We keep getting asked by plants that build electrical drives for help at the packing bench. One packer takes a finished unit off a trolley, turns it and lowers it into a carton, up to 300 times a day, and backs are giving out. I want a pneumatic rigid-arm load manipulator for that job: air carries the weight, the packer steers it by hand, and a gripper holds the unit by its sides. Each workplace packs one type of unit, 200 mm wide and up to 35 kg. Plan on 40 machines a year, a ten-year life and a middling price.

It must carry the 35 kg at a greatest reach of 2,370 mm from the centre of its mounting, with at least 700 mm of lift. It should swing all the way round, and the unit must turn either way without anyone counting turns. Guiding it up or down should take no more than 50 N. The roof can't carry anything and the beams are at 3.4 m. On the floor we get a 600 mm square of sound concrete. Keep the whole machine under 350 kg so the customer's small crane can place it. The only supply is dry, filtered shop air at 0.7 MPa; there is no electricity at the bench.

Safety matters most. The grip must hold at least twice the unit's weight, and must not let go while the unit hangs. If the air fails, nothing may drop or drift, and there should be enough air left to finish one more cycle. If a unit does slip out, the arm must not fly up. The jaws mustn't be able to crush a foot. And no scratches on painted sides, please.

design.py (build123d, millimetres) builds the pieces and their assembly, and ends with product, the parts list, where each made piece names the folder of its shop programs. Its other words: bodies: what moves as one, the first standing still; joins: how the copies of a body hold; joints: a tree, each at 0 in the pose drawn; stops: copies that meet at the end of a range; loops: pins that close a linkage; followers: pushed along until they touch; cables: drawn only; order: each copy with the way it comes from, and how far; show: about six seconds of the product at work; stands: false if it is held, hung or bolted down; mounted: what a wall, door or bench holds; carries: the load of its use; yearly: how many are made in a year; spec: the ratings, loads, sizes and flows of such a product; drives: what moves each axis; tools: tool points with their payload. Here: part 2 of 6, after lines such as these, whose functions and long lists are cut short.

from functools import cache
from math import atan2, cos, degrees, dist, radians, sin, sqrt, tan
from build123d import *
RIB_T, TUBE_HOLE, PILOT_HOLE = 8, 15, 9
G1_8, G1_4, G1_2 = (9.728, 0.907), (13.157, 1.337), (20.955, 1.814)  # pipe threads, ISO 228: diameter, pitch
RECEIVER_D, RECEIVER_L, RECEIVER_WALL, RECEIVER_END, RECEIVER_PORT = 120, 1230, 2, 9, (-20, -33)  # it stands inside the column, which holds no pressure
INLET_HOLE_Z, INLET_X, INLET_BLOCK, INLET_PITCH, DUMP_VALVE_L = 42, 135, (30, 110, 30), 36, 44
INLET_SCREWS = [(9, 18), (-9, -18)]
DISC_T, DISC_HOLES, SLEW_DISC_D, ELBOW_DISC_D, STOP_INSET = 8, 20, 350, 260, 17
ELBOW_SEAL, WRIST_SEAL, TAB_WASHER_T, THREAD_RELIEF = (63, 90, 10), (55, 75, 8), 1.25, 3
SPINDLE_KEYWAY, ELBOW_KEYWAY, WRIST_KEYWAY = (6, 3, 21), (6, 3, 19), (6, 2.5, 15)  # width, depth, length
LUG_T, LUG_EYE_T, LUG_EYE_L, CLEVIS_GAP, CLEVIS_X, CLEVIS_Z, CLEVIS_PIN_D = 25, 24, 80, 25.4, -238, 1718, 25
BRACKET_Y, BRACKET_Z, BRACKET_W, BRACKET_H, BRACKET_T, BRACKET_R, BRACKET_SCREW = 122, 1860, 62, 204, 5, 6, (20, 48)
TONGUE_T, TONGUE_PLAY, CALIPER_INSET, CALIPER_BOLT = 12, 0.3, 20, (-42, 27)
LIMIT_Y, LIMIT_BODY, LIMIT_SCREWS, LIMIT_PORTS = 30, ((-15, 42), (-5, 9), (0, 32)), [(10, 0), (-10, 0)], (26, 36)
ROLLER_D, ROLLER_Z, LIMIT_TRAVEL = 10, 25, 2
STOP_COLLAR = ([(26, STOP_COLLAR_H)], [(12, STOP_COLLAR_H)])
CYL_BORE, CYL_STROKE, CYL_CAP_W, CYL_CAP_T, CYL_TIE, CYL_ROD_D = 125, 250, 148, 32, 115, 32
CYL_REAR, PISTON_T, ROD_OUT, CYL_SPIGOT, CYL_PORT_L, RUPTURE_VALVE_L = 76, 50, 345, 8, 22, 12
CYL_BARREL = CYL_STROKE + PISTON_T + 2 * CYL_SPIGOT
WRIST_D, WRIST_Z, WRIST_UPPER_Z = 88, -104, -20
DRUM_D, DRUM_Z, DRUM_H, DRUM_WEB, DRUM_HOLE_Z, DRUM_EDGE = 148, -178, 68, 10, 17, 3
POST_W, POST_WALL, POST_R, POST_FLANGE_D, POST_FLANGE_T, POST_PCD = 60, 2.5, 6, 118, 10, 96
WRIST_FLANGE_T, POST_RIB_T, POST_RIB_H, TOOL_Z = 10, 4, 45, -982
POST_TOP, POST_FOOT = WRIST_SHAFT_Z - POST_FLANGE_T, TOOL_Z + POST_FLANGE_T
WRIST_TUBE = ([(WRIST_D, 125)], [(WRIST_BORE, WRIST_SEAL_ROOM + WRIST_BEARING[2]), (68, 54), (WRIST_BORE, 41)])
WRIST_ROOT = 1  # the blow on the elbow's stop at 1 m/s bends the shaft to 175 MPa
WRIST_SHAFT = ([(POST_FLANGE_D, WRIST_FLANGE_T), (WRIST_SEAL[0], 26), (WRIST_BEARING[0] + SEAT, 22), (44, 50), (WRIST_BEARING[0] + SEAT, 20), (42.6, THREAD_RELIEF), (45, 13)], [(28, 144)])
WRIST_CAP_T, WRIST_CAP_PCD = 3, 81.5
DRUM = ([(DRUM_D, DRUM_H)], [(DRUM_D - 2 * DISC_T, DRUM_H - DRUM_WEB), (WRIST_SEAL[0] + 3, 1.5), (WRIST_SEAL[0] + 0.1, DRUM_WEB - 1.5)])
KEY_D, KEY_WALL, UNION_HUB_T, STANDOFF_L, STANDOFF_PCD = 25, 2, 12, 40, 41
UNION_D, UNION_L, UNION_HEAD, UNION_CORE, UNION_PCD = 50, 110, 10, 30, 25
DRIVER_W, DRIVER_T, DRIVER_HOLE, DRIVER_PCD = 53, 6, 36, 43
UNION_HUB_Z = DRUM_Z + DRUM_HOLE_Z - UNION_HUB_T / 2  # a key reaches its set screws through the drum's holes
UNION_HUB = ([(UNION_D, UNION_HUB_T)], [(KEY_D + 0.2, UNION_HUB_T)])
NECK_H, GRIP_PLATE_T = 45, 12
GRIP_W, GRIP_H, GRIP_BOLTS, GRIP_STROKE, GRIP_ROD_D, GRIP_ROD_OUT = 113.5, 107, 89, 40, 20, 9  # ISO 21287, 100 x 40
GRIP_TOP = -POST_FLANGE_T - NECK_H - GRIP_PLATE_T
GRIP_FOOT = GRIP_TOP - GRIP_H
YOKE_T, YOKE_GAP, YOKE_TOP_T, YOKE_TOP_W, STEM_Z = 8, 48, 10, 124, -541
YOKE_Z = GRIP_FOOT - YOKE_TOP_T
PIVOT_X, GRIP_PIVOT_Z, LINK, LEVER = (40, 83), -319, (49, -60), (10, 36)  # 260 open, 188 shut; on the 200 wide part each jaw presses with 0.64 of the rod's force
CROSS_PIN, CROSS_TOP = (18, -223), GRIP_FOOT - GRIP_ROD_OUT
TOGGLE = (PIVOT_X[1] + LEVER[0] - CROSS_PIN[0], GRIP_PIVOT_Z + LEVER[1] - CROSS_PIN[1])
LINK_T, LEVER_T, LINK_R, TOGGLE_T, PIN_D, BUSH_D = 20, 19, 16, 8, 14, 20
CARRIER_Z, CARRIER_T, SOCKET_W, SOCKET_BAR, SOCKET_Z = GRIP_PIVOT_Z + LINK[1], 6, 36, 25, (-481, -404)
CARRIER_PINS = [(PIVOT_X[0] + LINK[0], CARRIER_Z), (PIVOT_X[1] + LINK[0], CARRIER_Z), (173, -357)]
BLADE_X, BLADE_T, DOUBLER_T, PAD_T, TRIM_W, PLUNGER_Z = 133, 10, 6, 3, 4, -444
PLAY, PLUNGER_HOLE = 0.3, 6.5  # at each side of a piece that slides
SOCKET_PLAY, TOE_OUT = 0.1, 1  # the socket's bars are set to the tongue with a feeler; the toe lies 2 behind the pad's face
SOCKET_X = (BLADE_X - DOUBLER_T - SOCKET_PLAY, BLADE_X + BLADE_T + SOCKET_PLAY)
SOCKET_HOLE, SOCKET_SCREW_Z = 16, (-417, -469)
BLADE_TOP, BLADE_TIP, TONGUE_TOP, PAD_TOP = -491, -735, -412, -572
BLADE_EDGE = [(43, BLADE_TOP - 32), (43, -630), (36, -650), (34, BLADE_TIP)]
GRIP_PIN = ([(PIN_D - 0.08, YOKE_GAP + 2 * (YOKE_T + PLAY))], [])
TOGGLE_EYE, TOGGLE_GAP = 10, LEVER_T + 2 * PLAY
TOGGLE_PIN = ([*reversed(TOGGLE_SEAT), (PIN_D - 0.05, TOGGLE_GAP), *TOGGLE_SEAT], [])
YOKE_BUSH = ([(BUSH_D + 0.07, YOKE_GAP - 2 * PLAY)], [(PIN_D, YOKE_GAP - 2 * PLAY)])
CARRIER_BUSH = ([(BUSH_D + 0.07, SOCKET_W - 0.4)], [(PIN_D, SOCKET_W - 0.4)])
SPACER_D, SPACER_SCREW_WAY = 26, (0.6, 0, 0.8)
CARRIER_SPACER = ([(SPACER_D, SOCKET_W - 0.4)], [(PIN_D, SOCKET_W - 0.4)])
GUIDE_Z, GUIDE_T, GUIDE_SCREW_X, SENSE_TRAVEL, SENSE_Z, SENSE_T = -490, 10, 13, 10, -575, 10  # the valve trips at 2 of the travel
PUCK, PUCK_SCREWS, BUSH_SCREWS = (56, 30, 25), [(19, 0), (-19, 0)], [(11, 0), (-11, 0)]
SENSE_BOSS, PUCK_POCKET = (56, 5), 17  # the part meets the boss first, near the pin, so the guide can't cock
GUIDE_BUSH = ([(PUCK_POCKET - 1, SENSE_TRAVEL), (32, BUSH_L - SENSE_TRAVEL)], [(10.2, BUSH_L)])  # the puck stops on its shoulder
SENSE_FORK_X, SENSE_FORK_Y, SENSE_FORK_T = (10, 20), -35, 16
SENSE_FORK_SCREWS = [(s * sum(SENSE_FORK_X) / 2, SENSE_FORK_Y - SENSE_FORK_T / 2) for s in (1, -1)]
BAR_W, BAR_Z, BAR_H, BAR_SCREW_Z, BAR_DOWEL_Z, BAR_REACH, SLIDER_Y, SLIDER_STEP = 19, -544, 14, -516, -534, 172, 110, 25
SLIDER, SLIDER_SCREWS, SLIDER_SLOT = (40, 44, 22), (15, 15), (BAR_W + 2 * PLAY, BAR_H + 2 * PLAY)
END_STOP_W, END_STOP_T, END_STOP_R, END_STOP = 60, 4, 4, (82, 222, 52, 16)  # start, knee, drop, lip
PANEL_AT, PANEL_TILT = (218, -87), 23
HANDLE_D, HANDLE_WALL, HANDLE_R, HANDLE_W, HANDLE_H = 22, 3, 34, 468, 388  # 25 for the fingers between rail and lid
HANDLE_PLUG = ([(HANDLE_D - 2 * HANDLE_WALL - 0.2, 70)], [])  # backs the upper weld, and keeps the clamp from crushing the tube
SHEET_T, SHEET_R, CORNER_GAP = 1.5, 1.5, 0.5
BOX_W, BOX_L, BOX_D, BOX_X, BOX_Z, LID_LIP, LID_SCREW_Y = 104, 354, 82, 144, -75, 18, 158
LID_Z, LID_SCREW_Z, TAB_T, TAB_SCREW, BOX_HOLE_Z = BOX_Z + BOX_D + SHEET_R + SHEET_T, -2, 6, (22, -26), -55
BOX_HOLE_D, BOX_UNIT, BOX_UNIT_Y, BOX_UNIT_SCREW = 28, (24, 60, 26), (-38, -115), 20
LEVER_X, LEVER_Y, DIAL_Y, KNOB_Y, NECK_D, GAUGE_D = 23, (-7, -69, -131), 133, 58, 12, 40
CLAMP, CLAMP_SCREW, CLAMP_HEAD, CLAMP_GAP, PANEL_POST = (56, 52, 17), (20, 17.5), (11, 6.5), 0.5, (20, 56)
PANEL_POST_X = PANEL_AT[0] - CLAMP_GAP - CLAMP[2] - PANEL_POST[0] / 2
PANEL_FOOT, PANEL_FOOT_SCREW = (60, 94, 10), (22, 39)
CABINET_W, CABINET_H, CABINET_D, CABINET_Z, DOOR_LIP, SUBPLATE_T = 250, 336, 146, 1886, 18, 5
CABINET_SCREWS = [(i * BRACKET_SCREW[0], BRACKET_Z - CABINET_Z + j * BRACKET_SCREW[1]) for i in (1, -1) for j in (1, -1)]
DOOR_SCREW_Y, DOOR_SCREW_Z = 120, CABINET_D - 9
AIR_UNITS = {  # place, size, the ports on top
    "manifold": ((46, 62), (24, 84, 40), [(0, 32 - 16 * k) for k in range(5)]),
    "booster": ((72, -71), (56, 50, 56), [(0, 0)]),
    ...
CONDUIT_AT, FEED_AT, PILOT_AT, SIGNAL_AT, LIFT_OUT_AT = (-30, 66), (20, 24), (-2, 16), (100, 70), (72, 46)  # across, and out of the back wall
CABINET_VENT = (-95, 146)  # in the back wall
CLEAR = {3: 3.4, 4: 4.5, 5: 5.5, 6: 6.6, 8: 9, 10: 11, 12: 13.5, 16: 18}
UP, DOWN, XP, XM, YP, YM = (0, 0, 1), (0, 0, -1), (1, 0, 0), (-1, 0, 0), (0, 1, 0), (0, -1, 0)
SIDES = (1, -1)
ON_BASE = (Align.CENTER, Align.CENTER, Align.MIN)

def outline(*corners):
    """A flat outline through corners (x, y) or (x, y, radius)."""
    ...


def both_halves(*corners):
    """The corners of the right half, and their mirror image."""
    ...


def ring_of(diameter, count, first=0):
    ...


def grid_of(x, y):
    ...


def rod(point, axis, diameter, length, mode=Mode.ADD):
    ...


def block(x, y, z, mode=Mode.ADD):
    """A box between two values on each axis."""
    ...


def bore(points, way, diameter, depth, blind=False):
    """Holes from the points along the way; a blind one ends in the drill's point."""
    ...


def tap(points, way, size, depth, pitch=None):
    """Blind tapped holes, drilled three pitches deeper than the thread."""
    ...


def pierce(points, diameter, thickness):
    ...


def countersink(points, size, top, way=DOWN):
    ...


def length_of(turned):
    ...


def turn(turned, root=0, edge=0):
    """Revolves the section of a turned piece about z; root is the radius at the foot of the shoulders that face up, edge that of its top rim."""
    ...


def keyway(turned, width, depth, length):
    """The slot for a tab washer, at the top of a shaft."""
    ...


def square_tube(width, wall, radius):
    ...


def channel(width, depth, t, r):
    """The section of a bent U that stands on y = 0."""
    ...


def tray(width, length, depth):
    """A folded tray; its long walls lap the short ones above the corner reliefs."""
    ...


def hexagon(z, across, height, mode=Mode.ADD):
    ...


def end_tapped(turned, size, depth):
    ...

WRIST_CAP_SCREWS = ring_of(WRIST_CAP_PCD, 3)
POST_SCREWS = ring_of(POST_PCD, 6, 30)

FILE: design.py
def make_wrist_shaft():
    with BuildPart() as p:
        turn(WRIST_SHAFT, WRIST_ROOT)
        pierce(POST_SCREWS, CLEAR[8], WRIST_FLANGE_T)
        keyway(WRIST_SHAFT, *WRIST_KEYWAY)
    return p.part


def make_wrist_cap():
    with BuildPart() as p:
        rod((0, 0, 0), UP, WRIST_D, WRIST_CAP_T)
        pierce([(0, 0)], KEY_D + 0.2, WRIST_CAP_T)
        pierce(WRIST_CAP_SCREWS, CLEAR[3], WRIST_CAP_T)
    return p.part


def make_union_key():
    """A tube that hangs from the wrist's cap down the shaft's bore, round the air tubes."""
    length = WRIST_Z + length_of(WRIST_TUBE) + WRIST_CAP_T - UNION_HUB_Z
    with BuildPart() as p:
        rod((0, 0, 0), UP, KEY_D, length)
        pierce([(0, 0)], KEY_D - 2 * KEY_WALL, length)
    return p.part


STANDOFFS, HUB_SCREWS, DRIVER_SCREWS, UNION_PORTS = ring_of(STANDOFF_PCD, 3, 30), ring_of(UNION_D, 4)[:2], ring_of(DRIVER_PCD, 4, 45), ring_of(UNION_PCD, 6)


def make_union_hub():
    with BuildPart() as p:
        turn(UNION_HUB)
        pierce(STANDOFFS, CLEAR[4], UNION_HUB_T)
        for x, y in HUB_SCREWS:
            bore([(x, y, UNION_HUB_T / 2)], (-x, -y, 0), 6, UNION_D / 2 - 10)
    return p.part


def make_union_driver():
    with BuildPart() as p:
        extrude(outline(*both_halves((DRIVER_W / 2, -DRIVER_W / 2, 4), (DRIVER_W / 2, DRIVER_W / 2, 4))), DRIVER_T)
        pierce([(0, 0)], DRIVER_HOLE, DRIVER_T)
        pierce(DRIVER_SCREWS, CLEAR[3], DRIVER_T)
    return p.part


def make_drum():
    with BuildPart() as p:
        turn(DRUM, edge=DRUM_EDGE)
        bore([(x, y, DRUM_H) for x, y in POST_SCREWS], DOWN, 8, DRUM_WEB)
        for x, y in ring_of(DRUM_D, 16, 13):
            bore([(x, y, DRUM_HOLE_Z)], (-x, -y, 0), 6.5, DISC_T + 1)
    return p.part


def make_post():
    with BuildPart() as p:
        extrude(square_tube(POST_W, POST_WALL, POST_R), POST_TOP - POST_FOOT)
    return p.part


def post_disc():
    rod((0, 0, 0), UP, POST_FLANGE_D, POST_FLANGE_T)
    pierce(POST_SCREWS, CLEAR[8], POST_FLANGE_T)


def make_post_flange():
    """It is as open as the post, and passes over the union."""
    w, r = POST_W / 2 - POST_WALL, POST_R - POST_WALL
    with BuildPart() as p:
        post_disc()
        extrude(outline(*both_halves((w, -w, r), (w, w, r))), POST_FLANGE_T, mode=Mode.SUBTRACT)
    return p.part


def make_neck_flange():
    with BuildPart() as p:
        post_disc()
        pierce([(0, 0)], 42, POST_FLANGE_T)
    return p.part


def make_post_rib():
    with BuildPart() as p:
        extrude(outline((0, 0), (17, 0), (17, 2), (3, POST_RIB_H), (0, POST_RIB_H)), POST_RIB_T)
    return p.part


# ---- Gripper
GRIP_SCREWS = grid_of(GRIP_BOLTS / 2, GRIP_BOLTS / 2)
PANEL_FOOT_SCREWS = grid_of(*PANEL_FOOT_SCREW)


def make_neck_leg():
    with BuildPart() as p:
        block((22, 38), (0, NECK_H), (0, RIB_T))
    return p.part


def make_grip_plate():
    with BuildPart() as p:
        extrude(outline(*both_halves((YOKE_TOP_W / 2, -YOKE_TOP_W / 2, 2), (YOKE_TOP_W / 2, YOKE_TOP_W / 2, 2))), GRIP_PLATE_T)
        pierce(GRIP_SCREWS, CLEAR[10], GRIP_PLATE_T)
    return p.part


def make_yoke_top():
    """It reaches forward to carry the panel."""
    w, arm, tip = YOKE_TOP_W / 2, PANEL_FOOT[1] / 2, PANEL_POST_X + PANEL_FOOT[0] / 2
    with BuildPart() as p:
        extrude(outline((-w, -w, 2), (w, -w, 2), (w + 15, -arm, 10), (tip, -arm, 3), (tip, arm, 3), (w + 15, arm, 10), (w, w, 2), (-w, w, 2)), YOKE_TOP_T)
        pierce([(0, 0)], 46, YOKE_TOP_T)
        pierce(GRIP_SCREWS, CLEAR[10], YOKE_TOP_T)
        pierce([(PANEL_POST_X + x, y) for x, y in PANEL_FOOT_SCREWS], 6, YOKE_TOP_T)
    return p.part


def make_yoke():
    with BuildPart() as p:
        extrude(outline(*both_halves((20, STEM_Z), (25, -349, 36), (95, -349, 6), (98, -329, 6), (140, -306, 8), (140, -259, 10), (80, YOKE_Z))), YOKE_T)
        with BuildSketch():
            with Locations((0, -258)):
                SlotOverall(70, 24, rotation=90)
        extrude(amount=YOKE_T, mode=Mode.SUBTRACT)
        pierce([(s * x, GRIP_PIVOT_Z) for s in SIDES for x in PIVOT_X], PIN_D, YOKE_T)
        pierce([(s * GUIDE_SCREW_X, GUIDE_Z + GUIDE_T / 2) for s in SIDES], CLEAR[4], YOKE_T)
        pierce([(0, BAR_SCREW_Z)], 6, YOKE_T)
        pierce([(0, BAR_DOWEL_Z)], 4, YOKE_T)
    return p.part


def make_yoke_rib():
    with BuildPart() as p:
        extrude(outline((0, 0), (27, 0), (27, -3), (3, -48), (0, -48)), 5)
    return p.part


def make_crosshead():
    x, z = CROSS_PIN
    with BuildPart() as p:
        extrude(outline(*both_halves((x + 13, z - 13, 11), (x + 13, z + 10, 8), (14, z + 20, 6), (14, CROSS_TOP))), LEVER_T)
        pierce([(s * x, z) for s in SIDES], PIN_D, LEVER_T)
        bore([(0, CROSS_TOP, LEVER_T / 2)], YM, 12.5, CROSS_TOP - z + 13)
    return p.part


def bar_link(a, b, radius, thickness):
    with BuildSketch(mode=Mode.PRIVATE) as sketch:
        SlotCenterPoint(((a[0] + b[0]) / 2, (a[1] + b[1]) / 2), b, 2 * radius)
    extrude(sketch.sketch, thickness)


def make_toggle():
    with BuildPart() as p:
        bar_link((0, 0), TOGGLE, 12, TOGGLE_T)
        pierce([(0, 0), TOGGLE], TOGGLE_EYE, TOGGLE_T)
    return p.part


def make_toggle_pin():
    with BuildPart() as p:
        turn(TOGGLE_PIN)
    return p.part


def make_link():
    with BuildPart() as p:
        bar_link((0, 0), LINK, LINK_R, LINK_T)
        pierce([(0, 0), LINK], BUSH_D, LINK_T)
    return p.part


def make_lever():
    with BuildPart() as p:
        bar_link((0, 0), LINK, LINK_R, LEVER_T)
        bar_link((0, 0), LEVER, LINK_R, LEVER_T)
        pierce([(0, 0), LINK], BUSH_D, LEVER_T)
        pierce([LEVER], PIN_D, LEVER_T)
    return p.part


def make_grip_pin():
    return end_tapped(GRIP_PIN, 8, 16)


def make_yoke_bush():
    with BuildPart() as p:
        turn(YOKE_BUSH)
    return p.part


def make_carrier_bush():
    with BuildPart() as p:
        turn(CARRIER_BUSH)
    return p.part


def make_carrier_spacer():
    with BuildPart() as p:
        turn(CARRIER_SPACER)
        bore([(SPACER_D / 2, 0, length_of(CARRIER_SPACER) / 2)], XM, 6, SPACER_D / 2)
    return p.part


def make_pin_washer():
    with BuildPart() as p:
        rod((0, 0, 0), UP, 28, 3)
        pierce([(0, 0)], CLEAR[8], 3)
    return p.part


CARRIER_TOP = [(168, -392, 8), (193, -354, 12), (175, -338, 12), (148, -364, 14), (74, -364, 13), (74, -392, 10)]
SOCKET_SCREWS = [(x, z) for x in (SOCKET_X[0] - SOCKET_HOLE, SOCKET_X[1] + SOCKET_HOLE) for z in SOCKET_SCREW_Z]


def make_carrier_plate():
    with BuildPart() as p:
        extrude(outline(*CARRIER_TOP, (100, -425, 40), (100, SOCKET_Z[0], 6), (170, SOCKET_Z[0], 6)), CARRIER_T)
        pierce(CARRIER_PINS, PIN_D, CARRIER_T)
        pierce(SOCKET_SCREWS, CLEAR[8], CARRIER_T)
        pierce([(SOCKET_SCREWS[0][0], z) for z in (-432, -453)] + [(SOCKET_SCREWS[2][0], -432)], 6, CARRIER_T)
        pierce([(BLADE_X + BLADE_T / 2, PLUNGER_Z)], 12, CARRIER_T)
    return p.part


def make_carrier_cheek():
    with BuildPart() as p:
        extrude(outline(*CARRIER_TOP, (91, -414, 7), (116, -396, 14), (143, -413, 9)), YOKE_T)
        pierce(CARRIER_PINS, PIN_D, YOKE_T)
    return p.part


def make_socket_bar():
    """From the face that the blade's tongue bears on."""
    with BuildPart() as p:
        block((0, SOCKET_BAR), SOCKET_Z, (0, SOCKET_W))
        pierce([(SOCKET_HOLE, z) for z in SOCKET_SCREW_Z], 8, SOCKET_W)
    return p.part


TONGUE_W = SOCKET_W / 2 - PLAY


def make_blade():
    with BuildPart() as p:
        extrude(outline(*both_halves(*reversed(BLADE_EDGE[1:]), (BLADE_EDGE[0][0], BLADE_TOP, 24), (TONGUE_W, BLADE_TOP), (TONGUE_W, TONGUE_TOP - 3), (TONGUE_W - 2, TONGUE_TOP))), BLADE_T)
        for s in SIDES:
            bore([(s * TONGUE_W, PLUNGER_Z, BLADE_T / 2)], (-s, 0, 0), PLUNGER_HOLE, 8, blind=True)
    return p.part


def make_doubler():
    with BuildPart() as p:
        extrude(outline(*both_halves((6, -542, 4), (TONGUE_W, BLADE_TOP), (TONGUE_W, TONGUE_TOP - 3), (TONGUE_W - 2, TONGUE_TOP))), DOUBLER_T)
    return p.part


def make_blade_rib():
    with BuildPart() as p:
        extrude(outline((0, -548), (4, -548), (12, BLADE_TOP), (12, SOCKET_Z[0] - 3), (0, SOCKET_Z[0] - 3)), BLADE_T)
    return p.part


def make_blade_toe():
    with BuildPart() as p:
        extrude(outline((-TOE_OUT, -34, 1), (BLADE_T, -34), (BLADE_T, 34), (-TOE_OUT, 34, 1)), 3)
    return p.part


def make_pad():
    with BuildPart() as p:
        extrude(outline(*both_halves(*((x + 2, z) for x, z in reversed(BLADE_EDGE[1:])), (BLADE_EDGE[0][0] + 2, PAD_TOP))), PAD_T)
    return p.part


def make_trim():
    """A rubber strip along the blade's edge."""
    w = BLADE_EDGE[0][0]
    with BuildPart() as p:
        extrude(outline(*reversed(BLADE_EDGE[1:]), (w, BLADE_TOP, 24), (TONGUE_W + 0.5, BLADE_TOP), (TONGUE_W + 0.5, BLADE_TOP + TRIM_W),
                        (w + TRIM_W, BLADE_TOP + TRIM_W, 24 + TRIM_W), *((x + TRIM_W, z) for x, z in BLADE_EDGE[1:])), BLADE_T)
    return p.part


VALVE_SCREWS = [(0, 17), (0, -17)]


def make_guide_plate():
    with BuildPart() as p:
        Box(40, YOKE_GAP, GUIDE_T, align=ON_BASE)
        pierce([(0, 0)], CLEAR[10], GUIDE_T)
        pierce(VALVE_SCREWS, 4, GUIDE_T)
        pierce(BUSH_SCREWS, CLEAR[4], GUIDE_T)
        countersink(BUSH_SCREWS, 4, GUIDE_T)
        for s in SIDES:
            tap([(k * GUIDE_SCREW_X, s * YOKE_GAP / 2, GUIDE_T / 2) for k in SIDES], (0, -s, 0), 4, 10)
    return p.part


def make_guide_bush():
    with BuildPart() as p:
        turn(GUIDE_BUSH)
        tap([(x, y, length_of(GUIDE_BUSH)) for x, y in BUSH_SCREWS], DOWN, 4, 12)
    return p.part


def make_puck():
    x, y, t = PUCK
    with BuildPart() as p:
        extrude(outline(*both_halves((x / 2, -y / 2, 10), (x / 2, y / 2, 10))), t)
        pierce([(0, 0)], 9, t)
        bore([(0, 0, t)], DOWN, PUCK_POCKET, SENSE_TRAVEL)
        pierce(PUCK_SCREWS, 5, t)
    return p.part


def make_sense_plate():
    with BuildPart() as p:
        extrude(outline(*both_halves((42, -130, 3), (42, 130, 3))), SENSE_T)
        pierce(PUCK_SCREWS, CLEAR[5], SENSE_T)
        pierce(SENSE_FORK_SCREWS, CLEAR[4], SENSE_T)
        countersink(SENSE_FORK_SCREWS, 4, 0, UP)
    return p.part


def make_sense_boss():
    with BuildPart() as p:
        rod((0, 0, 0), UP, *SENSE_BOSS)
        pierce(PUCK_SCREWS, CLEAR[5], SENSE_BOSS[1])
        countersink(PUCK_SCREWS, 5, 0, UP)
    return p.part


def make_sense_fork():
    """It straddles the rear bar, and so keeps the sensing plate from turning."""
    inner, outer = SENSE_FORK_X
    with BuildPart() as p:
        extrude(outline(*both_halves((38, 0), (38, 8), (outer, 8, 3), (outer, 46), (inner, 46), (inner, 8, 3))), SENSE_FORK_T)
        tap([(x, 0, SENSE_FORK_T / 2) for x, _ in SENSE_FORK_SCREWS], YP, 4, 12)
    return p.part


def make_locating_bar():
    root = YOKE_GAP / 2 + YOKE_T
    with BuildPart() as p:
        extrude(outline((root, BAR_Z), (BAR_REACH, BAR_Z), (BAR_REACH, BAR_Z + BAR_H), (root + 12, BAR_Z + BAR_H, 2), (root + 12, BAR_SCREW_Z + 9), (root, BAR_SCREW_Z + 9)), BAR_W)
        bore([(root, BAR_SCREW_Z, BAR_W / 2)], XP, CLEAR[6], 12)
        bore([(root, BAR_DOWEL_Z, BAR_W / 2)], XP, 4, 8, blind=True)
        bore([(SLIDER_Y + k * SLIDER_STEP, BAR_Z, BAR_W / 2) for k in (-1, 0, 1)], YP, PLUNGER_HOLE, BAR_H)
    return p.part


def make_slider():
    with BuildPart() as p:
        Box(*SLIDER, align=ON_BASE)
        Box(SLIDER_SLOT[0], SLIDER[1], SLIDER_SLOT[1], align=ON_BASE, mode=Mode.SUBTRACT)
        pierce([(0, 0)], 12, SLIDER[2])
        tap([(x, y, 0) for x, y in grid_of(*SLIDER_SCREWS)], UP, 4, 10)
    return p.part


def make_end_stop():
    """x runs away from the stem; its top lies on z = 0."""
    (start, knee, drop, lip), t, r = END_STOP, END_STOP_T, END_STOP_R
    with BuildPart() as p:
        extrude(Plane.XZ * outline((start, 0), (knee, 0, r + t), (knee, t - drop, r), (knee + lip, t - drop), (knee + lip, -drop),
                                   (knee - t, -drop, r + t), (knee - t, -t, r), (start, -t)), END_STOP_W / 2, both=True)
        bore([(SLIDER_Y + x, y, 0) for x, y in grid_of(*SLIDER_SCREWS)], DOWN, CLEAR[4], t)
    return p.part


# ---- Control panel and cabinet
def make_panel_foot():
    x, y, t = PANEL_FOOT
    with BuildPart() as p:
        extrude(outline(*both_halves((x / 2, -y / 2, 3), (x / 2, y / 2, 3))), t)
        pierce(PANEL_FOOT_SCREWS, CLEAR[6], t)
    return p.part


PANEL_POST_H = PANEL_AT[1] - GRIP_FOOT - PANEL_FOOT[2]  # to the handle's axis


def make_panel_post():
    with BuildPart() as p:
        Box(*PANEL_POST, PANEL_POST_H + CLAMP[1] / 2, align=ON_BASE)
    return p.part


def clamp_half():
    """The handle's axis lies along x, just under the split face."""
    Box(*CLAMP, align=ON_BASE)
    bore([(-CLAMP[0] / 2, 0, -CLAMP_GAP)], XP, HANDLE_D, CLAMP[0])


def make_clamp_seat():
    with BuildPart() as p:
        clamp_half()
        pierce(grid_of(*CLAMP_SCREW), 6, CLAMP[2])
    return p.part


def make_clamp_cap():
    with BuildPart() as p:
        clamp_half()
        pierce(grid_of(*CLAMP_SCREW), CLEAR[6], CLAMP[2])
        bore([(x, y, CLAMP[2]) for x, y in grid_of(*CLAMP_SCREW)], DOWN, *CLAMP_HEAD)
    return p.part


def make_handle():
    """Half of the loop."""
    with BuildPart() as p:
        with BuildLine() as path:
            FilletPolyline((0, 0), (HANDLE_W / 2, 0), (HANDLE_W / 2, -HANDLE_H), (0, -HANDLE_H), radius=HANDLE_R)
        with BuildSketch(Plane.YZ):
            Circle(HANDLE_D / 2)
            Circle(HANDLE_D / 2 - HANDLE_WALL, mode=Mode.SUBTRACT)
        sweep(path=path.line)
    return p.part


def make_handle_plug():
    with BuildPart() as p:
        turn(HANDLE_PLUG)
    return p.part


def make_handle_tab():
    with BuildPart() as p:
        extrude(outline(*both_halves((32, TAB_SCREW[1] - 10, 4), (32, 4))), TAB_T)
        pierce([(s * TAB_SCREW[0], TAB_SCREW[1]) for s in SIDES], CLEAR[5], TAB_T)
    return p.part


BOX_UNIT_SCREWS = [(0, y + s * BOX_UNIT_SCREW) for y in BOX_UNIT_Y for s in SIDES]


def make_box():
    with BuildPart() as p:
        tray(BOX_W, BOX_L, BOX_D)
        for s in SIDES:
            bore([(k * TAB_SCREW[0], s * BOX_L / 2, TAB_SCREW[1] - BOX_Z) for k in SIDES], (0, -s, 0), 6.4, SHEET_T)
            bore([(s * BOX_W / 2, k * LID_SCREW_Y, LID_SCREW_Z - BOX_Z) for k in SIDES], (-s, 0, 0), 2.7, SHEET_T)
        bore([(0, BOX_L / 2, BOX_HOLE_Z - BOX_Z)], YM, BOX_HOLE_D, SHEET_T)
        pierce(BOX_UNIT_SCREWS, CLEAR[4], SHEET_T)
    return p.part


def lid(holes):
    """Its face lies on z = 0 and the lips hang down."""
    with BuildPart() as p:
        extrude(Plane((0, 0, 0), XP, YP) * channel(BOX_W + 2 * SHEET_T, LID_LIP, SHEET_T, SHEET_R), BOX_L / 2, both=True)
        for s in SIDES:
            bore([(s * (BOX_W / 2 + SHEET_T), k * LID_SCREW_Y, LID_SCREW_Z - LID_Z) for k in SIDES], (-s, 0, 0), 4, SHEET_T)
        for x, y, d in holes:
            bore([(x, y, 0)], DOWN, d + 0.4, SHEET_T)
    return p.part


LEFT_LID = [(0, DIAL_Y, NECK_D), (0, KNOB_Y, NECK_D), *((-LEVER_X, y, NECK_D) for y in LEVER_Y)]
RIGHT_LID = [(0, DIAL_Y, GAUGE_D), (0, KNOB_Y, NECK_D), *((LEVER_X, y, NECK_D) for y in LEVER_Y)]


def make_left_lid():
    return lid(LEFT_LID)


def make_right_lid():
    return lid(RIGHT_LID)


def make_cabinet():
    with BuildPart() as p:
        tray(CABINET_W, CABINET_H, CABINET_D)
        pierce([*CABINET_SCREWS, CABINET_VENT], CLEAR[5], SHEET_T)
        for (x, z), d in ((FEED_AT, TUBE_HOLE), (SIGNAL_AT, TUBE_HOLE), (PILOT_AT, PILOT_HOLE), (CONDUIT_AT, 32.4)):
            bore([(x, CABINET_H / 2, z)], YM, d, SHEET_T)
        bore([(LIFT_OUT_AT[0], -CABINET_H / 2, LIFT_OUT_AT[1])], YP, TUBE_HOLE, SHEET_T)
        for s in SIDES:
            bore([(s * CABINET_W / 2, k * DOOR_SCREW_Y, DOOR_SCREW_Z) for k in SIDES], (-s, 0, 0), 2.7, SHEET_T)
    return p.part


DOOR_Z = CABINET_D + SHEET_R + SHEET_T


def make_door():
    with BuildPart() as p:
        tray(CABINET_W + 2 * SHEET_T, CABINET_H + 2 * SHEET_T + 1, DOOR_LIP)
        for s in SIDES:
            bore([(s * (CABINET_W / 2 + SHEET_T), k * DOOR_SCREW_Y, DOOR_Z - DOOR_SCREW_Z) for k in SIDES], (-s, 0, 0), 4, SHEET_T)
    return p.part


UNIT_EAR, COLLAR_L = 7, 6

UNIT_SCREWS = [(x + s * (size[0] / 2 + UNIT_EAR), y) for (x, y), size, _ in AIR_UNITS.values() for s in SIDES]


def make_subplate():
    with BuildPart() as p:
        extrude(outline(*both_halves((116, -156, 4), (116, 156, 4))), SUBPLATE_T)
        pierce([*CABINET_SCREWS, CABINET_VENT], CLEAR[5], SUBPLATE_T)
        pierce(UNIT_SCREWS, 4, SUBPLATE_T)
    return p.part


# ---- Standard parts
CAP_HEAD = {3: (5.5, 2.5), 4: (7, 3), 5: (8.5, 4), 6: (10, 5), 8: (13, 6), 10: (16, 8), 12: (18, 10), 16: (24, 14)}  # ISO 4762: head, key
NUT = {6: (10, 5.2), 8: (13, 6.8), 12: (18, 10.8), 10: (16, 8.4), 16: (24, 14.8)}  # ISO 4032: flats, height


@cache
def cap_screw(size, length):
    head, key = CAP_HEAD[size]
    with BuildPart() as p:
        rod((0, 0, 0), UP, head, size)
        chamfer(p.edges().sort_by(Axis.Z)[-1], size * 0.09)
        hexagon(size * 0.45, key, size, Mode.SUBTRACT)
        rod((0, 0, 0), DOWN, size, length)
    return p.part


@cache
def flat_screw(size, length):
    with BuildPart() as p:
        revolve(Plane.XZ * outline((0, 0), (1.12 * size, 0), (size / 2, -0.62 * size), (size / 2, -length), (0, -length)), Axis.Z)
        hexagon(-0.44 * size, CAP_HEAD[size][1] - 1, size, Mode.SUBTRACT)
    return p.part


@cache
def nut(size, across=None, height=None):
    across, height = (across, height) if across else NUT[size]
    with BuildPart() as p:
        hexagon(0, across, height)
        pierce([(0, 0)], size, height)
    return p.part


@cache
def ring(inside, outside, height):
    with BuildPart() as p:
        rod((0, 0, 0), UP, outside, height)
        pierce([(0, 0)], inside, height)
    return p.part


@cache
def pin(diameter, length, way=UP):
    with BuildPart() as p:
        rod((0, 0, 0), way, diameter, length)
        chamfer(p.edges().filter_by(GeomType.CIRCLE), min(0.6, diameter / 10))
    return p.part


@cache
def stepped(*rows, start=0, hole=0):
    """A round part from rows of (diameter, length)."""
    with BuildPart() as p:
        z = start
        for diameter, length in rows:
            rod((0, 0, z), UP, diameter, length)
            z += length
        if hole:
            bore([(0, 0, start)], UP, hole, z - start)
    return p.part


@cache
def nylon_nut(size):
    across, height = NUT[size]
    with BuildPart() as p:
        add(nut(size))
        with Locations((0, 0, height)):
            Cone(0.47 * across, 0.4 * across, 0.3 * size, align=ON_BASE)
        pierce([(0, 0)], size, 2 * height)
    return p.part


def make_spacer_bolt():
    with BuildPart() as p:
        hexagon(0, NUT[6][0], 4)
        rod((0, 0, 0), DOWN, 6, 25)
    return p.part


def make_e_clip():
    with BuildPart() as p:
        add(ring(8, 16, 1))
        block((0, 8), (-3.3, 3.3), (0, 1), Mode.SUBTRACT)
    return p.part


@cache
def grommet(hole, inside, wall):
    """Its outer lip stands on z = 0."""
    return stepped((hole + 2, 2), (hole, wall), (hole + 5, 2.5), start=-wall - 2, hole=inside)


def make_set_screw():
    with BuildPart() as p:
        rod((0, 0, 0), DOWN, 6, 10)
        hexagon(-3, 3, 3, Mode.SUBTRACT)
    return p.part


def make_tapping_screw():
    with BuildPart() as p:
        revolve(Plane.XZ * outline((0, 2.9), (2.25, 2.9), (3.3, 1.7), (3.3, 0), (1.75, 0), (1.75, -6.7), (0.35, -9.5), (0, -9.5)), Axis.Z)
        block((-1.8, 1.8), (-0.4, 0.4), (1.5, 2.9), Mode.SUBTRACT)
        block((-0.4, 0.4), (-1.8, 1.8), (1.5, 2.9), Mode.SUBTRACT)
    return p.part


def make_hex_tapping_screw():
    with BuildPart() as p:
        revolve(Plane.XZ * outline((0, 0), (1.75, 0), (1.75, -6.7), (0.35, -9.5), (0, -9.5)), Axis.Z)
        hexagon(0, 5.5, 2.6)
    return p.part


@cache
def circlip(inside, outside, thickness):
    with BuildPart() as p:
        add(ring(inside, outside, thickness))
        block((-2, 2), (0, -outside), (0, thickness), Mode.SUBTRACT)
    return p.part


@cache
def taper_ring(sizes, cup):
    """The cone with its rollers stands on its back face; the cup's back face is on top."""
    r, outer, width = sizes[0] / 2, sizes[1] / 2, sizes[2]
    wide, narrow, low = r + 0.72 * (outer - r), r + 0.5 * (outer - r), 0.2 * width
    with BuildPart() as p:
        if cup:
            section = outline((wide + 0.04, low), (outer, low), (outer, width, 1), (narrow + 0.04, width), (narrow + 0.04, width - 1.5))
        else:
            section = outline((r, 0, 2), (wide, 0), (wide, low), (narrow, width - 1.5), (r, width - 1.5))
        revolve(Plane.XZ * section, Axis.Z)
    return p.part


@cache
def ball_ring(sizes, split, outer, ball=0):
    """The outer ring carries the shields, the inner one the track of the balls."""
    inside, outside, width = sizes
    with BuildPart() as p:
        add(ring(split + 0.4, outside, width) if outer else ring(inside, split, width))
        if ball:
            chamfer(p.edges().filter_by(GeomType.CIRCLE).group_by(SortBy.RADIUS)[-1 if outer else 0], 0.6)
            with Locations((0, 0, width / 2)):
                Torus((inside + outside) / 4, ball / 2 + 0.04 * outer, mode=Mode.SUBTRACT if outer else Mode.ADD)
        if outer:
            for z in (0, width - 0.3):
                bore([(0, 0, z)], UP, outside - 7, 0.3)
    return p.part


@cache
def lip_seal(inside, outside, width):
    r, outer = inside / 2, outside / 2
    with BuildPart() as p:
        revolve(Plane.XZ * outline((r + 1, 0), (outer, 0), (outer, width), (outer - 2, width), (outer - 2, 2), (r + 3, 2), (r + 3, width - 1), (r, width - 1), (r, width - 3)), Axis.Z)
    return p.part


@cache
def lock_nut(thread, outside, height):
    with BuildPart() as p:
        add(ring(thread, outside, height))
        with PolarLocations(outside / 2, 4):
            Box(5, 6, height, align=ON_BASE, mode=Mode.SUBTRACT)
    return p.part


@cache
def tab_washer(thread, outside, tips):
    """Its inner tab lies in the keyway, and an outer one stands up in a slot of the nut."""
    with BuildPart() as p:
        add(ring(thread + 0.2, tips, TAB_WASHER_T))
        block((thread / 2 - 2.3, thread / 2 + 1), (-2.9, 2.9), (0, TAB_WASHER_T))
        block((outside / 2 - 2, outside / 2 - 0.5), (-2.8, 2.8), (0, 6))
    return p.part


# ---- Bought air units
PILOT_PORT, SMALL_PORT, LARGE_PORT, HALF_INCH_PORT = (*G1_8, 4), (*G1_8, 6), (*G1_4, 10), (*G1_2, 10)  # thread, pitch, tube
STUD_L, CONDUIT_D, GLAND_H, SENSE_VALVE_H = 7, 25, 16, 42
SET_DOWN_L, SET_DOWN_PORTS, CHECK_VALVE_L, BRANCH_L, ROTARY_FITTING = 36, (6, -6), 38, 24, (8, 30)


def outlet_of(port):
    """Where the tube enters an elbow fitting."""
    return (port[2] + 12, 0, port[2] / 2 + 8)


@cache
def elbow_fitting(port):
    thread, _, tube = port
    reach, _, height = outlet_of(port)
    with BuildPart() as p:
        rod((0, 0, 0), DOWN, thread, STUD_L)
        hexagon(0, round(thread + 3.5), 4)
        rod((0, 0, 4), UP, tube + 7, tube + 8)
        rod((0, 0, height), XP, tube + 5, reach)
        bore([(0, 0, -STUD_L)], UP, tube - 1, STUD_L + height + tube / 2)
        bore([(0, 0, height)], XP, tube + 0.2, reach)
    return p.part


def make_speed_valve():
    """It throttles the air both ways, and so limits the speed of lifting and of lowering."""
    with BuildPart() as p:
        add(elbow_fitting(HALF_INCH_PORT))
        rod((0, 0, 20), UP, 20, 14)
        rod((0, 0, 34), UP, 4, 18)
        rod((0, 0, 52), UP, 10, 3)
    return p.part


def make_receiver():
    """Its dished ends are drawn flat"""
    r, inner = RECEIVER_D / 2, RECEIVER_D / 2 - RECEIVER_WALL
    with BuildPart() as p:
        revolve(Plane.XZ * outline((0, 0), (r, 0, 10), (r, RECEIVER_L, 10), (0, RECEIVER_L)), Axis.Z)
        revolve(Plane.XZ * outline((0, RECEIVER_END), (inner, RECEIVER_END, 8), (inner, RECEIVER_L - RECEIVER_END, 8), (0, RECEIVER_L - RECEIVER_END)), Axis.Z, mode=Mode.SUBTRACT)
        bore([(0, 0, 0)], UP, G1_4[0], RECEIVER_END)
        bore([(*RECEIVER_PORT, RECEIVER_L)], DOWN, G1_4[0], RECEIVER_END)
    return p.part


INLET_TOPS, INLET_DRAIN = [(0, k * INLET_PITCH, INLET_BLOCK[2]) for k in (1, 0, -1)], (0, -INLET_BLOCK[1] / 2, INLET_BLOCK[2] / 2)
INLET_OUT = (-INLET_BLOCK[0] / 2 - COLLAR_L, 0, INLET_BLOCK[2] / 2)


def make_inlet_block():
    """It lies lower than the receiver, so the condensate runs to its drain cock."""
    with BuildPart() as p:
        Box(*INLET_BLOCK, align=ON_BASE)
        rod(INLET_OUT, XP, 17, COLLAR_L)
        bore([INLET_OUT], XP, 10.2, -INLET_OUT[0])
        bore([INLET_DRAIN], YP, 9, INLET_BLOCK[1] - 12)
        bore([INLET_DRAIN], YP, G1_4[0], 8)
        bore(INLET_TOPS, DOWN, G1_4[0], 8)
        bore(INLET_TOPS, DOWN, 8, INLET_BLOCK[2] / 2)
        pierce(INLET_SCREWS, CLEAR[5], INLET_BLOCK[2])
    return p.part


def make_drain_cock():
    with BuildPart() as p:
        add(stepped((G1_4[0], STUD_L), (9, 12), start=-STUD_L))
        hexagon(0, 17, 5)
        block((-11, 11), (-1.5, 1.5), (12, 18))
    return p.part


def make_dump_valve():
    """A quarter turn of its lever shuts the mains off and empties the receiver; a padlock goes through the lever and the lug."""
    with BuildPart() as p:
        rod((0, 0, 0), DOWN, G1_4[0], STUD_L)
        hexagon(0, 22, DUMP_VALVE_L)
        rod((0, 0, DUMP_VALVE_L / 2), XM, 12, 24)
        block((-27, -24), (-7, 7), (DUMP_VALVE_L / 2 - 14, DUMP_VALVE_L / 2 + 55))
        block((-22, -10), (-7, 7), (DUMP_VALVE_L / 2 - 14, DUMP_VALVE_L / 2 - 4))
        bore([(-27, 0, DUMP_VALVE_L / 2 - 10)], XP, 5, 12)
        bore([(0, 0, -STUD_L)], UP, 8, STUD_L + DUMP_VALVE_L)
        bore([(0, 0, DUMP_VALVE_L)], DOWN, G1_4[0], 10)
    return p.part


def make_safety_valve():
    with BuildPart() as p:
        add(stepped((G1_4[0], STUD_L), (16, 36), (4, 6), (12, 3), start=-STUD_L))
        hexagon(0, 17, 8)
        bore([(-8, 0, 16)], XP, 5, 16)
    return p.part


def make_column_gauge():
    with BuildPart() as p:
        add(stepped((G1_4[0], STUD_L), (12, 10), (42, 22), start=-STUD_L))
        hexagon(0, 14, 8)
        bore([(0, 0, 32)], DOWN, 36, 2)
    return p.part


def make_set_down_valve():
    """It screws into the lift cylinder's head and reads the pressure under it."""
    with BuildPart() as p:
        rod((0, 0, 0), DOWN, G1_8[0], STUD_L)
        hexagon(0, 14, 4)
        block((-12, 12), (-10, 10), (4, SET_DOWN_L - COLLAR_L))
        for x in SET_DOWN_PORTS:
            rod((x, 0, SET_DOWN_L), DOWN, 9, COLLAR_L)
        rod((12, 0, 16), XP, 8, 8)
    return p.part


def make_grip_check_valve():
    """Its pilot port is on top, and the button that lets the air out by hand at its side."""
    with BuildPart() as p:
        add(elbow_fitting(SMALL_PORT))
        add(stepped((13, CHECK_VALVE_L - COLLAR_L - 18), (9, COLLAR_L), start=18))
        rod((0, 0, 25), XM, 5, 10)
    return p.part


def make_branch_elbow():
    with BuildPart() as p:
        add(elbow_fitting(SMALL_PORT))
        rod((0, 0, BRANCH_L), DOWN, 9, COLLAR_L + 1)
    return p.part


def make_tube_elbow():
    with BuildPart() as p:
        Sphere(4.5)
        for direction in (XP, DOWN):
            rod((0, 0, 0), direction, 9, TEE_ARM)
    return p.part


def union_ports(z, direction):
    """Seven push-in collars: tube 8 in the middle, and six tubes 4 round it."""
    for (x, y), d in (((0, 0), 13), *((place, 9) for place in UNION_PORTS)):
        rod((x, y, z), direction, d, COLLAR_L)


def make_union_housing():
    """Heights from the top of the core."""
    with BuildPart() as p:
        rod((0, 0, -UNION_L), UP, UNION_D, UNION_L - UNION_HEAD - 1)
        union_ports(-UNION_L, DOWN)
        bore([(0, 0, UNION_HEAD - UNION_L)], UP, UNION_CORE + 0.1, UNION_L)
        bore([(0, 0, -2 * UNION_HEAD)], DOWN, UNION_CORE + 6.1, 7.1)
        bore([(x, y, -UNION_L) for x, y in DRIVER_SCREWS], UP, 3, 8)
    return p.part


def make_union_core():
    with BuildPart() as p:
        rod((0, 0, 0), DOWN, UNION_D, UNION_HEAD)
        union_ports(0, UP)
        rod((0, 0, 0), DOWN, UNION_CORE, UNION_L - UNION_HEAD - 1)
        rod((0, 0, -2 * UNION_HEAD - 0.05), DOWN, UNION_CORE + 6, 7)
        bore([(x, y, 0) for x, y in STANDOFFS], DOWN, 4, 8)
    return p.part


def make_standoff():
    with BuildPart() as p:
        hexagon(0, 7, STANDOFF_L)
        rod((0, 0, 0), DOWN, 4, 6)
        bore([(0, 0, STANDOFF_L)], DOWN, 4, 10)
    return p.part


def make_limit_valve():
    with BuildPart() as p:
        block(*LIMIT_BODY)
        for x in LIMIT_PORTS:
            rod((x, 0, 0), DOWN, 9, COLLAR_L)
        bore([(0, LIMIT_BODY[1][0], ROLLER_Z)], YP, 6.1, 12)
        pierce(LIMIT_SCREWS, CLEAR[4], LIMIT_BODY[2][1])
    return p.part


def make_limit_roller():
    """Roller and stem are drawn as one"""
    y = STOP_COLLAR[0][0][0] / 2 + ROLLER_D / 2 - LIMIT_TRAVEL - LIMIT_Y
    with BuildPart() as p:
        rod((-4, y, ROLLER_Z), XP, ROLLER_D, 8)
        rod((0, y, ROLLER_Z), YP, 6, 17)
    return p.part


TEE_AT, TEE_ARM = (0, -10, 6), 16  # from its screw


def make_arm_tee():
    x, y, z = TEE_AT
    with BuildPart() as p:
        block((-5, 5), (y, 5), (0, 4))
        rod((-TEE_ARM, y, z), XP, 10, 2 * TEE_ARM)
        rod(TEE_AT, UP, 10, TEE_ARM)
        pierce([(0, 0)], CLEAR[4], 4)
    return p.part


def make_spindle_plug():
    with BuildPart() as p:
        add(stepped((G1_2[0], 10), (26, 4), start=-10))
        hexagon(-4, 10, 8, Mode.SUBTRACT)
    return p.part


def make_spindle_fitting():
    with BuildPart() as p:
        add(stepped((G1_2[0], 10), (14, ROTARY_FITTING[0] + 4), (18, 4), (14, 6), start=-10))
        hexagon(0, 24, ROTARY_FITTING[0])
        bore([(0, 0, -10)], UP, 8, 32)
    return p.part


def make_spindle_swivel():
    """The sleeve of the rotary fitting; it stands still with the tube."""
    with BuildPart() as p:
        add(stepped((22, 18), (17, ROTARY_FITTING[1] - 18), hole=10.2))
        pierce([(0, 0)], 14.05, 14)
        bore([(0, 0, 4)], UP, 18.05, 4.05)
    return p.part


def make_conduit_gland():
    with BuildPart() as p:
        add(stepped((32, 8), (34, GLAND_H), start=-8))
        hexagon(0, 38, 6)
        bore([(0, 0, -8)], UP, CONDUIT_D + 0.4, GLAND_H + 8)
    return p.part


CLIP_EYE = (22, 15)


def make_conduit_clip():
    with BuildPart() as p:
        block((-7, 7), (-8, CLIP_EYE[0]), (0, 1.5))
        rod((-7, *CLIP_EYE), XP, CONDUIT_D + 4.2, 14)
        bore([(-7, *CLIP_EYE)], XP, CONDUIT_D + 1, 14)
        pierce([(0, 0)], CLEAR[6], 1.5)
    return p.part


CYL_FRONT = CYL_REAR + CYL_CAP_T + CYL_BARREL
CYL_TIES, SECOND_PORT = grid_of(CYL_TIE / 2, CYL_TIE / 2), (0, CYL_CAP_W / 2, CYL_FRONT + CYL_CAP_T / 2)


def cylinder_cap(z, inward):
    """A square cap with its spigot, tie rod holes and G1/2 port."""
    face, port = z + CYL_CAP_T * (inward > 0), z + CYL_CAP_T / 2
    extrude(Plane.XY.offset(z) * outline(*both_halves((CYL_CAP_W / 2, -CYL_CAP_W / 2, 4), (CYL_CAP_W / 2, CYL_CAP_W / 2, 4))), CYL_CAP_T)
    rod((0, 0, face), (0, 0, inward), CYL_BORE, CYL_SPIGOT)
    bore([(x, y, z) for x, y in CYL_TIES], UP, 12, CYL_CAP_T)
    bore([(-CYL_CAP_W / 2, 0, port)], XP, HALF_INCH_PORT[0], CYL_PORT_L)
    bore([(-CYL_CAP_W / 2, 0, port)], XP, 12, 36)
    bore([(-45, 0, port)], (0, 0, inward), 12, CYL_CAP_T)


def make_cylinder_foot():
    with BuildPart() as p:
        cylinder_cap(CYL_REAR, 1)
        block((-66, 66), (-66, 66), (CYL_REAR - 18, CYL_REAR))
        for y in (40, -CLEVIS_GAP / 2):
            extrude(upright(y) * outline(*both_halves((20, -30, 26), (50, CYL_REAR - 18))), 40 - CLEVIS_GAP / 2)
        bore([(0, -40, 0)], YP, CLEVIS_PIN_D, 80)
    return p.part


def make_cylinder_head():
    with BuildPart() as p:
        cylinder_cap(CYL_FRONT, -1)
        rod((0, 0, CYL_FRONT + CYL_CAP_T), UP, 60, 28)
        bore([(0, 0, CYL_FRONT - CYL_SPIGOT)], UP, CYL_ROD_D + 0.4, CYL_CAP_T + 36)
        bore([SECOND_PORT], YM, G1_8[0], 8)
        bore([SECOND_PORT], YM, 4, 31)
        bore([(0, 45, SECOND_PORT[2])], DOWN, 4, CYL_CAP_T)
        bore([(0, 0, CYL_FRONT + 4)], UP, 38, 40)  # rod bush
        bore([(0, 0, CYL_FRONT + 48)], UP, 42, 8)  # rod seal
    return p.part


def make_tie_rod():
    with BuildPart() as p:
        rod((0, 0, CYL_REAR), UP, 12, CYL_BARREL + 2 * CYL_CAP_T + 18)
        hexagon(CYL_FRONT + CYL_CAP_T, 18, 11)
    return p.part


ROD_THREAD, CROSS_HOLE = 68, 42.2
PISTON_GROOVES = (5, 38)


def make_piston_rod():
    with BuildPart() as p:
        add(stepped((124, PISTON_GROOVES[0]), (110, 7), (124, 6), (121, 14), (124, 6), (110, 7), (124, 5), (CYL_ROD_D, ROD_OUT), (27, ROD_THREAD)))
        for s in SIDES:  # spanner flats
            block((-CYL_ROD_D, CYL_ROD_D), (s * 13.6, s * CYL_ROD_D), (PISTON_T + ROD_OUT - 14, PISTON_T + ROD_OUT), Mode.SUBTRACT)
    return p.part


def make_clevis_pin():
    with BuildPart() as p:
        add(pin(CLEVIS_PIN_D - 0.05, 98))
        bore([(-CLEVIS_PIN_D, 0, 49 + s * CROSS_HOLE) for s in SIDES], XP, 4, 2 * CLEVIS_PIN_D)
    return p.part


def make_stop_clevis():
    """DIN 71752 G 12 x 24, from its pin."""
    with BuildPart() as p:
        block((-12, 12), (-12, 12), (-14, 32))
        rod((0, 0, 32), UP, 20, 16)
        block((-12, 12), (-6.1, 6.1), (-14, 24), Mode.SUBTRACT)
        bore([(0, -12, 0)], YP, 12, 24)
        bore([(0, 0, 24)], UP, 12, 24)
    return p.part


# The caliper's origin lies on its cylinder's axis, in the middle of the disc; x points to the rim.
# It rocks a little on its bolt and so centres itself, but is drawn fast
PAD_GAP, LINING_GAP, CALIPER_BASE, CALIPER_PORT, JAW_W, CALIPER_LUG = 1, 0.6, (38, 46), (0, -39, 58), 28, TONGUE_T / 2 + TONGUE_PLAY + 8
CALIPER_BORE = 63


def make_caliper_frame():
    with BuildPart() as p:
        block((-38, 46), (-35, 35), CALIPER_BASE)
        block((24, 46), (-20, 20), (-18, CALIPER_BASE[0]))
        block((-6, 46), (-JAW_W + 1, JAW_W - 1), (-18, -11))
        block((-6, 20), (-JAW_W, JAW_W), (-18, -12))
        block((-10, 24), (-JAW_W, JAW_W), (13, CALIPER_BASE[0]))
        for s in SIDES:
            extrude(upright(s * (CALIPER_LUG - 4) + 4) * outline((-52, 13, 8), (-28, 13, 4), (-28, 38), (-52, 38, 8)), 8)
            extrude(upright(s * (JAW_W + 2) + 2) * outline((-8, 18, 7), (44, 18, 7), (44, 35, 7), (-8, 35, 7)), 4)
            for x in (4, 34):
                rod((x, s * 20, 26.5), (0, s, 0), 9, JAW_W - 12)
                with BuildSketch(Plane((x, s * (JAW_W + 8), 26.5), z_dir=(0, -s, 0))):
                    RegularPolygon(2, 6, major_radius=False)
                extrude(amount=3, mode=Mode.SUBTRACT)
        extrude(upright(8) * outline((46, -18), (56, -18, 9), (56, CALIPER_BASE[1], 3), (46, CALIPER_BASE[1])), 16)  # the back's rib
        bore([(CALIPER_BOLT[0], -CALIPER_LUG, CALIPER_BOLT[1])], YP, 8.4, 2 * CALIPER_LUG)
        bore([(0, 0, 13)], UP, 10.1, 40)
    return p.part


def make_caliper_cylinder():
    """Disc springs over the piston put the brake on, and air under it takes it off; they aren't drawn"""
    with BuildPart() as p:
        rod((0, 0, CALIPER_BASE[1]), UP, 68, 42)
        extrude(Plane.XY.offset(88) * outline(*both_halves((37, -36, 4), (37, 36, 4))), 13)
        for x, y in grid_of(30, 29):
            rod((x, y, CALIPER_BASE[1]), UP, 7, 42)
        rod(CALIPER_PORT, YP, 14, 8)
        bore([(0, 0, CALIPER_BASE[1])], UP, CALIPER_BORE, 42)
        bore([CALIPER_PORT], YP, SMALL_PORT[0], 10)
    return p.part


def make_caliper_pad():
    """The moving lining with its push rod and piston."""
    with BuildPart() as p:
        block((-4, 18), (-14, 14), (DISC_T / 2 + PAD_GAP, 13))
        rod((0, 0, 13), UP, 10, 53)
        rod((0, 0, 66), UP, CALIPER_BORE - 0.1, 4)
    return p.part


@cache
def caliper_lining(crowned):
    """The fixed lining; on the wrist it is curved to the drum."""
    top = -DISC_T / 2 - LINING_GAP
    with BuildPart() as p:
        block((-4, 18), (-14, 14), (-11, top))
        if crowned:
            radius = DRUM_D / 2 - DISC_T - LINING_GAP
            rod((-4, 0, top - radius), XP, 2 * radius, 22, Mode.INTERSECT)
    return p.part


FILTER_Y, FILTER_Z, FILTER_W = -165, 1858, 54


def make_filter_body():
    w = FILTER_W / 2
    with BuildPart() as p:
        extrude(Plane.XY.offset(-16) * outline(*both_halves((w - 2, -w, 8), (w - 2, w, 8))), 44)
        with Locations(*((x, y, 1) for x, y in grid_of(w - 4, w - 4))):  # cored corners
            Box(14, 16, 22, mode=Mode.SUBTRACT)
        extrude(Plane.XY.offset(-40) * outline(*both_halves((w + 2, -w - 2, 12), (w + 2, w + 2, 12))), 24)
        rod((-w, 0, 0), XP, 22, FILTER_W)  # port bosses
        with Locations((0, 0, 28)):
            Cone(24.5, 22, 10, align=ON_BASE)
        rod((0, 0, 38), UP, 40, 10)
        for x, y in grid_of(w - 7, w - 5):  # the bonnet's screws, in their notches
            bore([(x, y, 21)], UP, 11, 17)
            rod((x, y, 21), UP, 6.5, 2.5)
        rod((0, 0, -40), DOWN, 26, 30)  # element
        block((-6, 6), (-w - 3, -w + 1), (-60, -36))  # the bowl's latch
        block((-14, 14), (-w - 5, -w), (-13, 15))
        bore([(0, -w - 5, 1)], YP, 22, 1.5)
        bore([(-w, 0, 0)], XP, 9, FILTER_W)
        for s in SIDES:
            bore([(s * w, 0, 0)], (-s, 0, 0), LARGE_PORT[0], 10)
    return p.part


def make_filter_needle():
    with BuildPart() as p:
        extrude(upright(-FILTER_W / 2 - 3.5) * outline((-2.5, -2), (-0.5, -3), (4.5, 9), (4, 9.3)), 0.8)
    return p.part


def make_filter_knob():
    with BuildPart() as p:
        add(stepped((31, 32), start=48))
        fillet(p.edges().sort_by(Axis.Z)[-1], 3)
        with Locations((0, 0, 56)), PolarLocations(15.5, 8):
            Box(2, 2.5, 24, align=ON_BASE, mode=Mode.SUBTRACT)
    return p.part


def make_filter_nut():
    with BuildPart() as p:
        add(stepped((48, 7), start=40, hole=40))
        bore([(x, y, 40) for x, y in ring_of(51, 8)], UP, 7, 7)
    return p.part


def make_filter_bowl():
    with BuildPart() as p:
        revolve(Plane.XZ * outline((25, -40), (25, -112, 16), (4, -112), (4, -115), (7, -115), (7, -120), (3, -120), (3, -125), (0, -125), (0, -109), (22, -109, 13), (22, -40)), Axis.Z)
    return p.part


def make_filter_bracket():
    wall, screw = -BRACKET_Y - FILTER_Y, BRACKET_Z + BRACKET_SCREW[1] - FILTER_Z
    with BuildPart() as p:
        block((-28, 28), (wall - 2, wall), (38, screw + 9))
        block((-28, 28), (0, wall), (38, 40))
        bore([(0, 0, 38)], UP, 40, 2)
        bore([(s * BRACKET_SCREW[0], wall, screw) for s in SIDES], YM, CLEAR[5], 2)
    return p.part


GRIP_PORTS, GRIP_WALL, GRIP_PISTON_T, GRIP_TAP = (GRIP_TOP - 11, GRIP_FOOT + 11), 20, 27, 17
